Hand-over note after the charger and welder customer visit

They build portable battery chargers, small welders and motor controls, and need a single-phase bridge rectifier that turns the AC supply into DC. Together they would take 1,000,000 a year. The factory cost has to stay under 1.20 euro.

**Electrical**
- 45 A mean DC, continuous, into resistive or inductive loads, with the mounting face held at 55 °C.
- Supplies up to 480 V rms, 50 or 60 Hz.
- Must survive one half wave of 350 A while the fuse clears.
- 2500 V rms test from the terminals to the heat sink, which is earthed.

**Fit**
- It sits on a flat, greased heat sink, held by one screw through its centre. Most sinks are tapped for No. 8 or M4, some for M5. They tighten to 2 N m.
- The existing place takes a square body of 28 to 30 mm. Its top may stand 11.5 mm above the sink.
- Four 6.35 x 0.8 mm quick-connect tabs to IEC 61210, with tips 10.8 to 12.2 mm above the body. Some users solder wires to them instead.
- The harness fixes the tab pattern, between centres and square to the body's sides, all within 0.5 mm. Minus to one AC tab is 18.1 mm, flat facing flat. Minus to the other AC tab is 14.3 mm, in line. Plus is turned 90 degrees and stands 16.6 mm from each AC tab. The AC tabs share a diagonal.
- Receptacles go on and off with up to 80 N.

**Surroundings**
- Damp workshops, and storage down to -40 °C. The host has a cover.
- 30 g at most, because the equipment is carried.

**Our side**
We make small electrical components. We can't make semiconductors, and our press dies have no coining station.

# The design

**A hundred watts under a 30 mm square**

I rate the bridge at 50 A, so that the 45 A asked for has some margin. Two diodes conduct at any time and drop about 1.1 V each, so the loss is 2 x 1.1 x 50 = 110 W. Silicon may reach 150 °C and the base is at 55 °C, which leaves 95 K, or 0.86 K/W from chip to base. That figure rules the layout.

The 480 V supply has a crest of 679 V. I buy 1000 V chips, which leaves room for spikes, rated 25 A mean and 400 A for one half wave. They are glass-passivated, 5 mm square and 0.3 mm thick.

Ready-made press-fit diodes would be easier to handle, but 12.7 mm buttons don't fit. Round a screw tube of 3.85 mm radius, with 0.5 mm of insulation, each centre lies 10.7 mm from the axis, or 7.6 mm along each side. The button's far edge and its insulation then reach 14.4 mm. A 30 mm body with 1.2 mm walls offers 13.8 mm. So I use bare chips.

**A square of crossed arms**

The chips could all lie cathode down on flat pads. They would run cooler, but two anodes would then need jumpers across to the AC pads, and each jumper is another piece to stamp and place.

Instead, each terminal grows a flat L-shaped arm. The two AC arms lie below, and plus and minus cross above them. Together they form a square round the screw, with a chip at each crossing. No separate jumpers are needed. The price is that two chips must lie anode down, and these run warmer.

The anode is 4.2 mm square on a 5 mm chip, with the glassed edge round it. A flat arm laid straight on it would span that edge, where the full reverse voltage stands. A dimple in the arm would clear it, but in an AC arm it leaves a hollow under the chip, in the heat path. So each anode gets a copper slug, 3.6 mm square and 0.6 mm thick. Chip and slug make a 0.9 mm cell, and all four cells are alike.

The arms are 6.6 mm wide, so a cell has 0.8 mm to spare on each side. The lower arms run on to mitred ends to spread heat, and cover about 350 mm² together. The upper arms stop 3.7 mm past the chip centres, which leaves 1.15 mm to the AC stems.

**Heat through, voltage not**

Potting resin alone under the arms would be cheapest. At 0.5 mm and about 1 W/m K it costs 0.0005 / (1 x 0.00035) = 1.4 K/W, far over budget. Ceramic with copper bonded to it would run coolest, but the cost aim speaks against it. I choose a plain alumina plate 0.5 mm thick, glued on both faces with elastic heat-conducting adhesive.

The plate takes 0.0005 / (20 x 0.00035) = 0.07 K/W. Two 0.08 mm films at 2 W/m K take 0.23 K/W. With crowding under the chips, the slugs and the floor, I estimate 0.55 K/W to the hottest spot, or about 116 °C. That is still to be tested.

The adhesive has to be elastic. Over 150 K, aluminium and alumina part by about 15e-6 x 150 x 18 = 0.04 mm at the plate's corners.

At 15 kV/mm the plate bears 7.5 kV, against a test crest of 3.5 kV. The arms are pressed down to their seat, so the gap never falls below the plate's own thickness.

**The cup and its screw**

One aluminium A380 die casting makes floor, walls and screw tube. It is 29.9 mm square at the rim and 10 mm high. Zinc casts well too, but the cup holds about 3.1 cm³ of metal, so zinc adds 12 g and brings the unit to about 34 g.

An M4 screw at 2 N m pulls about 2 / (0.2 x 0.004) = 2500 N. Its washer lands on the tube, 7.7 mm outside and 5.2 mm inside at the top, which is 25 mm² and 99 MPa. The tube leads this force straight to the base, past plate and chips.

Die casting needs draft: 1.5 degrees outside and 3 degrees inside. The bore is cored to size: its narrowest 5.2 mm passes M5, and its draft opens it to about 6.2 mm at the base. The base carries 0.3 mm of stock and is faced for the heat sink.

**Tabs that stay hard**

The tabs fix the strip at 0.8 mm. Plain copper would soften in the soldering oven, so the terminals are CuCr1Zr, nickel plated. At this volume they come from progressive dies, and one die serves both AC terminals. The receptacle's lead-in, 0.8 mm long and 0.15 mm deep on both faces, is coined in a separate stroke, since our dies can't do it.

The stem is 4.3 x 0.8 = 3.4 mm². At 56 A rms that is 16 A/mm², high for a busbar, but even 20 mm of it would have only about 0.13 milliohm and lose 0.4 W. The narrowest section, beside the 2.5 mm wire hole, is about 2.0 mm².

**Putting it together**

1. Solder a slug to each anode, centred in a graphite boat, with the higher-melting solder.
2. Set both AC terminals in a graphite jig and place the cells: slug down on the plus side, slug up on the minus side.
3. Lay plus and minus across them and reflow. The jig holds the tab pattern. Test each diode.
4. Glue the plate to the cup's floor, then the bridge to the plate.
5. Pour filled epoxy to 8 mm above the base, degas, and cure for 2.5 hours at 125 °C.

The resin covers the upper arms by 3 mm and seals out damp. It climbs the tube to 8.8 mm, so the screw's seat stays 1.2 mm proud. A receptacle's 80 N passes into an arm of more than 100 mm² buried in resin, under 0.8 MPa on average.

**Against the note**

- 45 A at 55 °C: sized for 50 A; chip and tab temperatures to be tested. Receptacles of this size usually carry about 30 A, not the 50 A rms here, so the buyer must be asked to use soldered wires for full load.
- 480 V supply: met for the crest, 679 V on 1000 V chips. To keep spikes under that, the host needs a suppressor, still to be agreed.
- 350 A half wave: to be tested on the soldered bridge; the chips alone are rated 400 A.
- 2500 V to the sink: met by calculation; every unit is tested.
- Body: met, 29.9 mm at its widest and 10 mm high. Only 0.1 mm is left for casting scatter; if the caster can't hold that, the rim must shrink.
- Screw: met, 5.2 mm at the narrowest point of the bore, and 99 MPa on the tube against a yield of about 160 MPa.
- Tabs: 6.35 x 0.8 mm, met; the notched outline has yet to be checked against IEC 61210, and the receptacles' grip on the notched sides is to be tested. Tips are 11.0 mm above the rim, and up to 11.3 mm with the solder and glue films, met.
- Pattern: 18.0, 14.0 and 16.3 mm, met. The last two leave 0.2 mm to their limits, which the jig must hold.
- 80 N on the tabs: to be tested.
- Damp and -40 °C: to be tested.
- Mass: met, about 22 g.
- 1.20 euro: not costed; prices for chips, plate, casting and strip must be added up before release. The plain glued plate, the shared AC die and the four like cells serve it.

Weak spots:

- The adhesive films matter most. At 0.15 mm each, I estimate 138 °C at the hottest spot.
- The chips on slugs run about 10 K warmer than the others.
- From the plus stem to the cup there is only 4.0 mm in air. That relies on the host's cover and on sleeves over the receptacles or soldered joints, which the buyer has yet to confirm. It stays open until the gap and the path over the resin are worked out to IEC 60664-1 for 480 V in damp; if they fall short, the cup needs an insulating collar.
- The L-shaped terminals waste more than half of their strip, which is sold back.

design.py (build123d, millimetres) builds the pieces and their assembly, and ends with product, the parts list, where each made piece names the folder of its shop programs. Its other words: bodies: what moves as one, the first standing still; joins: how the copies of a body hold; order: each copy with the way it comes from, and how far; stands: false if it is held, hung or bolted down; mounted: what a wall, door or bench holds; part_of: the larger machine; in_place: wound, tied or threaded where it sits; yearly: how many are made in a year; spec: the ratings, loads, sizes and flows of such a product; tools: tool points with their payload.

FILE: design.py
"""Single-phase bridge rectifier, 50 A, 1000 V: four chips between crossed copper arms, potted in a die-cast cup."""
from math import copysign, radians, tan

from build123d import *


# Case: the base seats on a heat sink, and the bore passes the package's No. 8 screw (M5 at most), which bears on the tube
SIDE, HEIGHT, WALL = 29.9, 10, 1.2
CORNER_R, INSIDE_R, BASE_R, RIM_R = 1, 0.4, 0.8, 0.15
TUBE_D, BORE_D = 7.7, 5.2
DRAFT_OUT = 1.5
DRAFT_IN, FLOOR = 3, 2
BASE_STOCK = 0.3
MOUTH = SIDE - 2 * WALL

# Blades: flat quick-connect tabs 6.35 x 0.8 to IEC 61210; lengths run down from the tip
TAB_W, SHEET = 6.35, 0.8
TIP_Z = HEIGHT + 11
NECK_W, STEM_W = 4.7, 4.3
HEAD_END, NECK_END, SHOULDER_END = 4.4, 6.8, 8.4
CLIP_W, CLIP_L = 0.9, 1.4
BEVEL_L, BEVEL_DEPTH = 0.8, 0.15
BLADE_HOLES = [(1.8, 4.5), (2.5, 7.4)]  # diameter and place: the receptacle's detent, a soldered wire
EDGE_R, NOTCH_R = 0.4, 0.3

# Tab pattern of the package, 0.2 or more inside its limits; a blade stands at (along its wall, out from the bore)
FACE_TO_FACE, IN_LINE, PLUS_TO_AC = 18, 14, 16.3
AC_BLADE = (IN_LINE / 2, FACE_TO_FACE / 2)
MINUS_BLADE = (-IN_LINE / 2, FACE_TO_FACE / 2)
PLUS_BLADE = (PLUS_TO_AC - FACE_TO_FACE / 2, PLUS_TO_AC - IN_LINE / 2)

# Insulator: an alumina plate on the flat of the floor; its thickness is the least gap from the arms to the case
PLATE, PLATE_T, PLATE_HOLE, PLATE_R = 25.4, 0.5, 9.6, 0.5

# Arms: each is a flat L round the tube, inside the insulator's edges
ARM_IN, ARM_OUT, ARM_END, ARM_R = 5.4, 12, 3.7, 0.8
BEND_R, RELIEF_W = 0.8, 1

# Chips: the anode is the smaller face; the glass round it and the solder films are not drawn
CHIP, CHIP_T, ANODE, ANODE_H = 5, 0.3, 4.2, 0.1
# A cell is a chip with a copper slug on its anode, which keeps the arm off the glass; the cathode lies whole on the other arm
SLUG, SLUG_T, SLUG_R = 3.6, 0.6, 0.6
CELL_AT, CELL_T = (ARM_IN + ARM_OUT) / 2, CHIP_T + SLUG_T

# Levels over the base
LOWER_Z = FLOOR + PLATE_T
CELL_Z = LOWER_Z + SHEET + CELL_T / 2
UPPER_Z = LOWER_Z + SHEET + CELL_T
RESIN_Z = 8
WALL_CLIMB, TUBE_CLIMB, STEM_CLIMB = 1.2, 0.8, 0.6  # heights of the meniscus
LIP = 0.2  # the meniscus ends in a narrow land, as the pour ends level

PLATE_PLACE = Pos(0, 0, FLOOR)
AC_PLACES = [Pos(0, 0, LOWER_Z) * Rot(0, 0, turn) for turn in (-90, 90)]
PLUS_PLACE = Pos(0, 0, UPPER_Z)
MINUS_PLACE = Pos(0, 0, UPPER_Z) * Rot(0, 0, -90)
# Cells 1 and 2 turn their cathodes up to plus, 3 and 4 their anodes up to minus
CELL_PLACES = [Rot(0, 0, 90 * i) * Pos(0, -CELL_AT, CELL_Z) * Rot(flip, 0, 0) for i, flip in enumerate((180, 180, 0, 0))]
CHIP_PLACES = [cell * Pos(0, 0, -SLUG_T / 2) for cell in CELL_PLACES]
SLUG_PLACES = [chip * Pos(0, 0, CHIP_T / 2) for chip in CHIP_PLACES]


def case_casting():
    """The cup with stock on its base."""
    with BuildPart() as case:
        with BuildSketch(Plane.XY.offset(HEIGHT)):
            Rectangle(SIDE, SIDE)
        extrude(amount=-HEIGHT - BASE_STOCK, taper=DRAFT_OUT)
        fillet(case.edges().group_by(Axis.Z)[1], CORNER_R)
        fillet(case.edges().group_by(Axis.Z)[0], BASE_R)
        fillet(case.edges().group_by(Axis.Z)[-1], RIM_R)
        with BuildPart(mode=Mode.SUBTRACT) as well:
            with BuildSketch(Plane.XY.offset(HEIGHT)):
                Rectangle(MOUTH, MOUTH)
            extrude(amount=FLOOR - HEIGHT, taper=DRAFT_IN)
            with Locations((0, 0, (FLOOR + HEIGHT) / 2)):
                Cone(TUBE_D / 2 + lean(FLOOR), TUBE_D / 2, HEIGHT - FLOOR, mode=Mode.SUBTRACT)
            corners = well.edges().group_by(Axis.Z)[1].sort_by_distance((0, 0, 0))[-4:]
            fillet(corners + well.edges().group_by(Axis.Z)[0], INSIDE_R)
        # The bore is cored to size, and its draft opens toward the base
        with Locations((0, 0, (HEIGHT - BASE_STOCK) / 2)):
            Cone(BORE_D / 2 + lean(-BASE_STOCK), BORE_D / 2, HEIGHT + BASE_STOCK, mode=Mode.SUBTRACT)
    return case.part


def make_case():
    with BuildPart() as case:
        add(case_casting())
        split(bisect_by=Plane.XY)
    return case.part


def lean(z):
    """How far a drafted inside face has moved between the rim and this height."""
    return (HEIGHT - z) * tan(radians(DRAFT_IN))


def rounded(corners):
    """A face from corners (x, y, radius)."""
    with BuildSketch() as outline:
        with BuildLine():
            Polyline([(x, y) for x, y, _ in corners], close=True)
        make_face()
        for x, y, radius in corners:
            if radius:
                fillet(outline.vertices().sort_by_distance((x, y, 0))[0], radius)
    return outline.sketch


def blade_corners(length):
    """A blade from root to root: (across, down from the tip, radius)."""
    half = [(STEM_W / 2, length, 0), (STEM_W / 2, SHOULDER_END, EDGE_R), (TAB_W / 2, SHOULDER_END, EDGE_R),
            (TAB_W / 2, NECK_END, NOTCH_R), (NECK_W / 2, NECK_END, NOTCH_R),
            (NECK_W / 2, HEAD_END, NOTCH_R), (TAB_W / 2, HEAD_END, NOTCH_R),
            (TAB_W / 2, CLIP_L, EDGE_R), (TAB_W / 2 - CLIP_W, 0, EDGE_R)]
    return half + [(-x, y, radius) for x, y, radius in reversed(half)]


def bend_start(blade):
    return -blade[1] + SHEET / 2 + BEND_R


def blade_length(level):
    return TIP_Z - level - SHEET - BEND_R


def arm_corners(blade, level):
    """An arm from one side of its stem round to the other; lower arms run on to a mitre, to spread the heat."""
    near, far = abs(blade[0]) - STEM_W / 2, abs(blade[0]) + STEM_W / 2
    root = bend_start(blade)
    relief = root + RELIEF_W / 2
    reach = ARM_END + (ARM_OUT - ARM_IN if level == LOWER_Z else 0)
    corners = [(near, root, 0), (near, relief, EDGE_R), (near - RELIEF_W, relief, EDGE_R), (near - RELIEF_W, -ARM_OUT, ARM_R),
               (-reach, -ARM_OUT, ARM_R), (-ARM_END, -ARM_IN, ARM_R), (ARM_IN, -ARM_IN, ARM_IN),
               (ARM_IN, ARM_END, ARM_R), (ARM_OUT, reach, ARM_R),
               (ARM_OUT, relief, ARM_R), (far, relief, EDGE_R), (far, root, 0)]
    return [(x * copysign(1, blade[0]), y, radius) for x, y, radius in corners]


def terminal(blade, level):
    """Arm, bend and blade in one strip; the origin is on the case's axis, under the arm."""
    along, out = blade
    root = bend_start(blade)
    tip = (along, -out, TIP_Z - level)
    with BuildPart() as strip:
        with BuildSketch():
            add(rounded(arm_corners(blade, level)))
        extrude(amount=SHEET, dir=(0, 0, 1))
        # Bend and blade
        with BuildSketch(Plane.XZ.offset(-root)), Locations((along, SHEET / 2)):
            Rectangle(STEM_W, SHEET)
        revolve(axis=Axis((0, root, SHEET + BEND_R), (-1, 0, 0)), revolution_arc=90)
        with BuildSketch(Plane(tip, x_dir=(1, 0, 0), z_dir=(0, 1, 0))):
            add(rounded(blade_corners(blade_length(level))))
            for d, down in BLADE_HOLES:
                with Locations((0, down)):
                    Circle(d / 2, mode=Mode.SUBTRACT)
        extrude(amount=SHEET / 2, both=True)
        # Lead-in for the receptacle, on both faces
        with BuildSketch(Plane(tip, x_dir=(0, 1, 0), z_dir=(1, 0, 0))):
            Polygon((SHEET / 2, 0), (SHEET / 2 - BEVEL_DEPTH, 0), (SHEET / 2, -BEVEL_L), align=None)
            mirror(about=Plane.YZ)
        extrude(amount=TAB_W / 2, both=True, mode=Mode.SUBTRACT)
    return strip.part


def make_ac_terminal():
    return terminal(AC_BLADE, LOWER_Z)


def make_plus_terminal():
    return terminal(PLUS_BLADE, UPPER_Z)


def make_minus_terminal():
    return terminal(MINUS_BLADE, UPPER_Z)


def make_diode_chip():
    with BuildPart() as chip:
        Box(CHIP, CHIP, CHIP_T)
        with BuildSketch(Plane.XY.offset(CHIP_T / 2)):
            Rectangle(CHIP, CHIP)
            Rectangle(ANODE, ANODE, mode=Mode.SUBTRACT)
        extrude(amount=-ANODE_H, mode=Mode.SUBTRACT)
    return chip.part


def make_anode_slug():
    with BuildPart() as slug:
        with BuildSketch():
            RectangleRounded(SLUG, SLUG, SLUG_R)
        extrude(amount=SLUG_T)
    return slug.part


def make_insulator():
    with BuildPart() as plate:
        with BuildSketch():
            RectangleRounded(PLATE, PLATE, PLATE_R)
            Circle(PLATE_HOLE / 2, mode=Mode.SUBTRACT)
        extrude(amount=PLATE_T)
    return plate.part


def make_potting():
    blades = [(place, AC_BLADE) for place in AC_PLACES] + [(PLUS_PLACE, PLUS_BLADE), (MINUS_PLACE, MINUS_BLADE)]
    stems = [Rot(*place.orientation) * Pos(along, -out) for place, (along, out) in blades]
    pool = MOUTH - 2 * (lean(RESIN_Z + WALL_CLIMB) + LIP)
    surface = Plane.XY.offset(RESIN_Z)
    with BuildPart() as resin:
        with BuildSketch(Plane.XY.offset(FLOOR)):
            Rectangle(MOUTH, MOUTH)
        extrude(amount=RESIN_Z + WALL_CLIMB - FLOOR)
        # The resin climbs the walls, the tube and the stems
        with BuildPart(mode=Mode.SUBTRACT) as air:
            with BuildSketch(surface):
                RectangleRounded(pool, pool, WALL_CLIMB)
            extrude(amount=WALL_CLIMB)
            fillet(air.edges().group_by(Axis.Z)[0], WALL_CLIMB - LIP)
        with BuildSketch(surface):
            Circle(TUBE_D / 2 + lean(RESIN_Z + TUBE_CLIMB) + LIP)
        extrude(amount=TUBE_CLIMB)
        fillet(resin.edges(Select.LAST).group_by(Axis.Z)[0], TUBE_CLIMB - LIP)
        with BuildSketch(surface), Locations(stems):
            RectangleRounded(STEM_W + 2 * LIP, SHEET + 2 * LIP, SHEET / 2)
        extrude(amount=STEM_CLIMB)
        fillet(resin.edges(Select.LAST).group_by(Axis.Z)[0], STEM_CLIMB - LIP)
        Hole(TUBE_D / 2)
        buried = [make_case(), PLATE_PLACE * make_insulator(), *(AC_PLACES * make_ac_terminal()),
                  PLUS_PLACE * make_plus_terminal(), MINUS_PLACE * make_minus_terminal(),
                  *(CHIP_PLACES * make_diode_chip()), *(SLUG_PLACES * make_anode_slug())]
        for piece in buried:
            add(piece, mode=Mode.SUBTRACT)
    return resin.part


if __name__ == "__main__":
    ac_terminal, diode_chip, anode_slug = make_ac_terminal(), make_diode_chip(), make_anode_slug()
    assembly = Compound(children=[
        Location() * make_case(),  # Case-1
        PLATE_PLACE * make_insulator(),  # Insulator-1
        *[place * ac_terminal for place in AC_PLACES],  # AC terminal
        *[place * diode_chip for place in CHIP_PLACES],  # Diode chip
        *[place * anode_slug for place in SLUG_PLACES],  # Anode slug
        PLUS_PLACE * make_plus_terminal(),  # Plus terminal-1
        MINUS_PLACE * make_minus_terminal(),  # Minus terminal-1
        Location() * make_potting(),  # Potting-1
    ])

AC1, AC2, PLUS, MINUS = TERMINALS = ["AC terminal-1", "AC terminal-2", "Plus terminal-1", "Minus terminal-1"]
# The bridge: the terminals at each chip's anode and cathode
DIODES = {"Diode chip-1": (AC1, PLUS), "Diode chip-2": (AC2, PLUS), "Diode chip-3": (MINUS, AC2), "Diode chip-4": (MINUS, AC1)}
SLUGS = {chip: chip.replace("Diode chip", "Anode slug") for chip in DIODES}
STRIP = "copper CuCr1Zr"
FROM_ABOVE = {"from": [0, 0, 1], "travel": 25}

product = {
    "name": "Single-phase bridge rectifier 50 A 1000 V",
    "yearly": 1000000,
    "pieces": {
        "Case": {"folder": "case", "material": "aluminium A380", "finish": "matt aluminium"},
        "Insulator": {"folder": "insulator", "material": "ceramic Al2O3", "finish": "white ceramic"},
        "AC terminal": {"folder": "ac_terminal", "material": STRIP, "finish": "nickel"},
        "Plus terminal": {"folder": "plus_terminal", "material": STRIP, "finish": "nickel"},
        "Minus terminal": {"folder": "minus_terminal", "material": STRIP, "finish": "nickel"},
        "Diode chip": {"bought": "glass-passivated rectifier diode chip 5 x 5 x 0.3, 1000 V, 25 A mean, 400 A surge, 28 W lost",
                       "material": "crystal silicon", "finish": "dark grey", "grams": 0.02},
        "Anode slug": {"folder": "anode_slug", "material": "copper ETP", "finish": "copper"},
        # Filled, flame-retardant and track-resistant potting epoxy for 150 C
        "Potting": {"folder": "potting", "material": "cast epoxy", "finish": "glossy black plastic"},
    },
    "bodies": {"case": ["Case-1"]},
    "joins": [
        *[[*pair, "solder"] for chip, (anode, cathode) in DIODES.items()
          for pair in ((anode, SLUGS[chip]), (SLUGS[chip], chip), (chip, cathode))],  # high-melting paste, reflowed in jigs
        # Elastic heat-conducting adhesive, pressed down to its spacer beads; its films are not drawn
        *[["Insulator-1", copy, "glue"] for copy in ("Case-1", AC1, AC2)],
        # No glue is added here, the epoxy bonds as it cures
        *[["Potting-1", copy, "glue"] for copy in ("Case-1", "Insulator-1", *TERMINALS)],
    ],
    "order": [
        # A stepped pocket in a graphite boat centres each slug on its anode for the first, hotter reflow
        *[{"group": f"cell {n}", "steps": [{"put": [chip]}, {"put": [slug], "from": [0, 0, way], "travel": 5}]}
          for n, (chip, slug), way in zip((1, 2, 3, 4), SLUGS.items(), (-1, -1, 1, 1))],
        # A graphite jig holds the blades to their pattern, and the cells between the arms, until the solder has set
        {"group": "bridge", "steps": [
            {"put": [AC1, AC2]},
            *[{"put": [f"@cell {n}"], **FROM_ABOVE} for n in (1, 2, 3, 4)],
            {"put": [PLUS, MINUS], **FROM_ABOVE}]},
        # A fixture centres insulator and bridge on the tube; both are pressed down to their seats
        {"put": ["Case-1"]},
        {"put": ["Insulator-1"], **FROM_ABOVE},
        {"put": ["@bridge"], **FROM_ABOVE},
        {"put": ["Potting-1"], "in_place": "poured"},
    ],
    "part_of": "power supply",
    "stands": False,
    "mounted": ["Case-1"],  # screwed to the host's earthed heat sink; screw, lock washer, fuse and cover are the host's
    "spec": {
        "size": [SIDE, SIDE, TIP_Z], "grams": 22,
        # Volts are peak reverse (700 V rms in, 50 or 60 Hz), amps with the base at 55 C, ka one half wave, celsius at the chips
        "volts": 1000, "amps": 50, "hz": 50, "ka": 0.4, "watts_lost": 110, "celsius": [-55, 150],
        "cooling": "through the insulator, its two 0.08 films of elastic adhesive of 2 W/m K, and the base into a heat sink",
        "isolation": "2500 V rms from the terminals to the case, tested on every unit",
        "mates": [*[[copy, "quick-connect tab 6.35 x 0.8"] for copy in TERMINALS], ["Case-1", "heat sink seat, No. 8 screw"]],
        "swap": {"pull": [0, 0, 1], "grip": "Case-1", "release": "screw", "live": False, "tools": True},
        "loads": [{"on": "Case-1", "newtons": 2500, "way": [0, 0, -1], "at": [0, 0, HEIGHT]},  # the screw at 2 N m
                  *[{"on": copy, "newtons": 90, "way": [0, 0, way]} for copy in TERMINALS for way in (-1, 1)]],  # receptacles on and off
    },
}
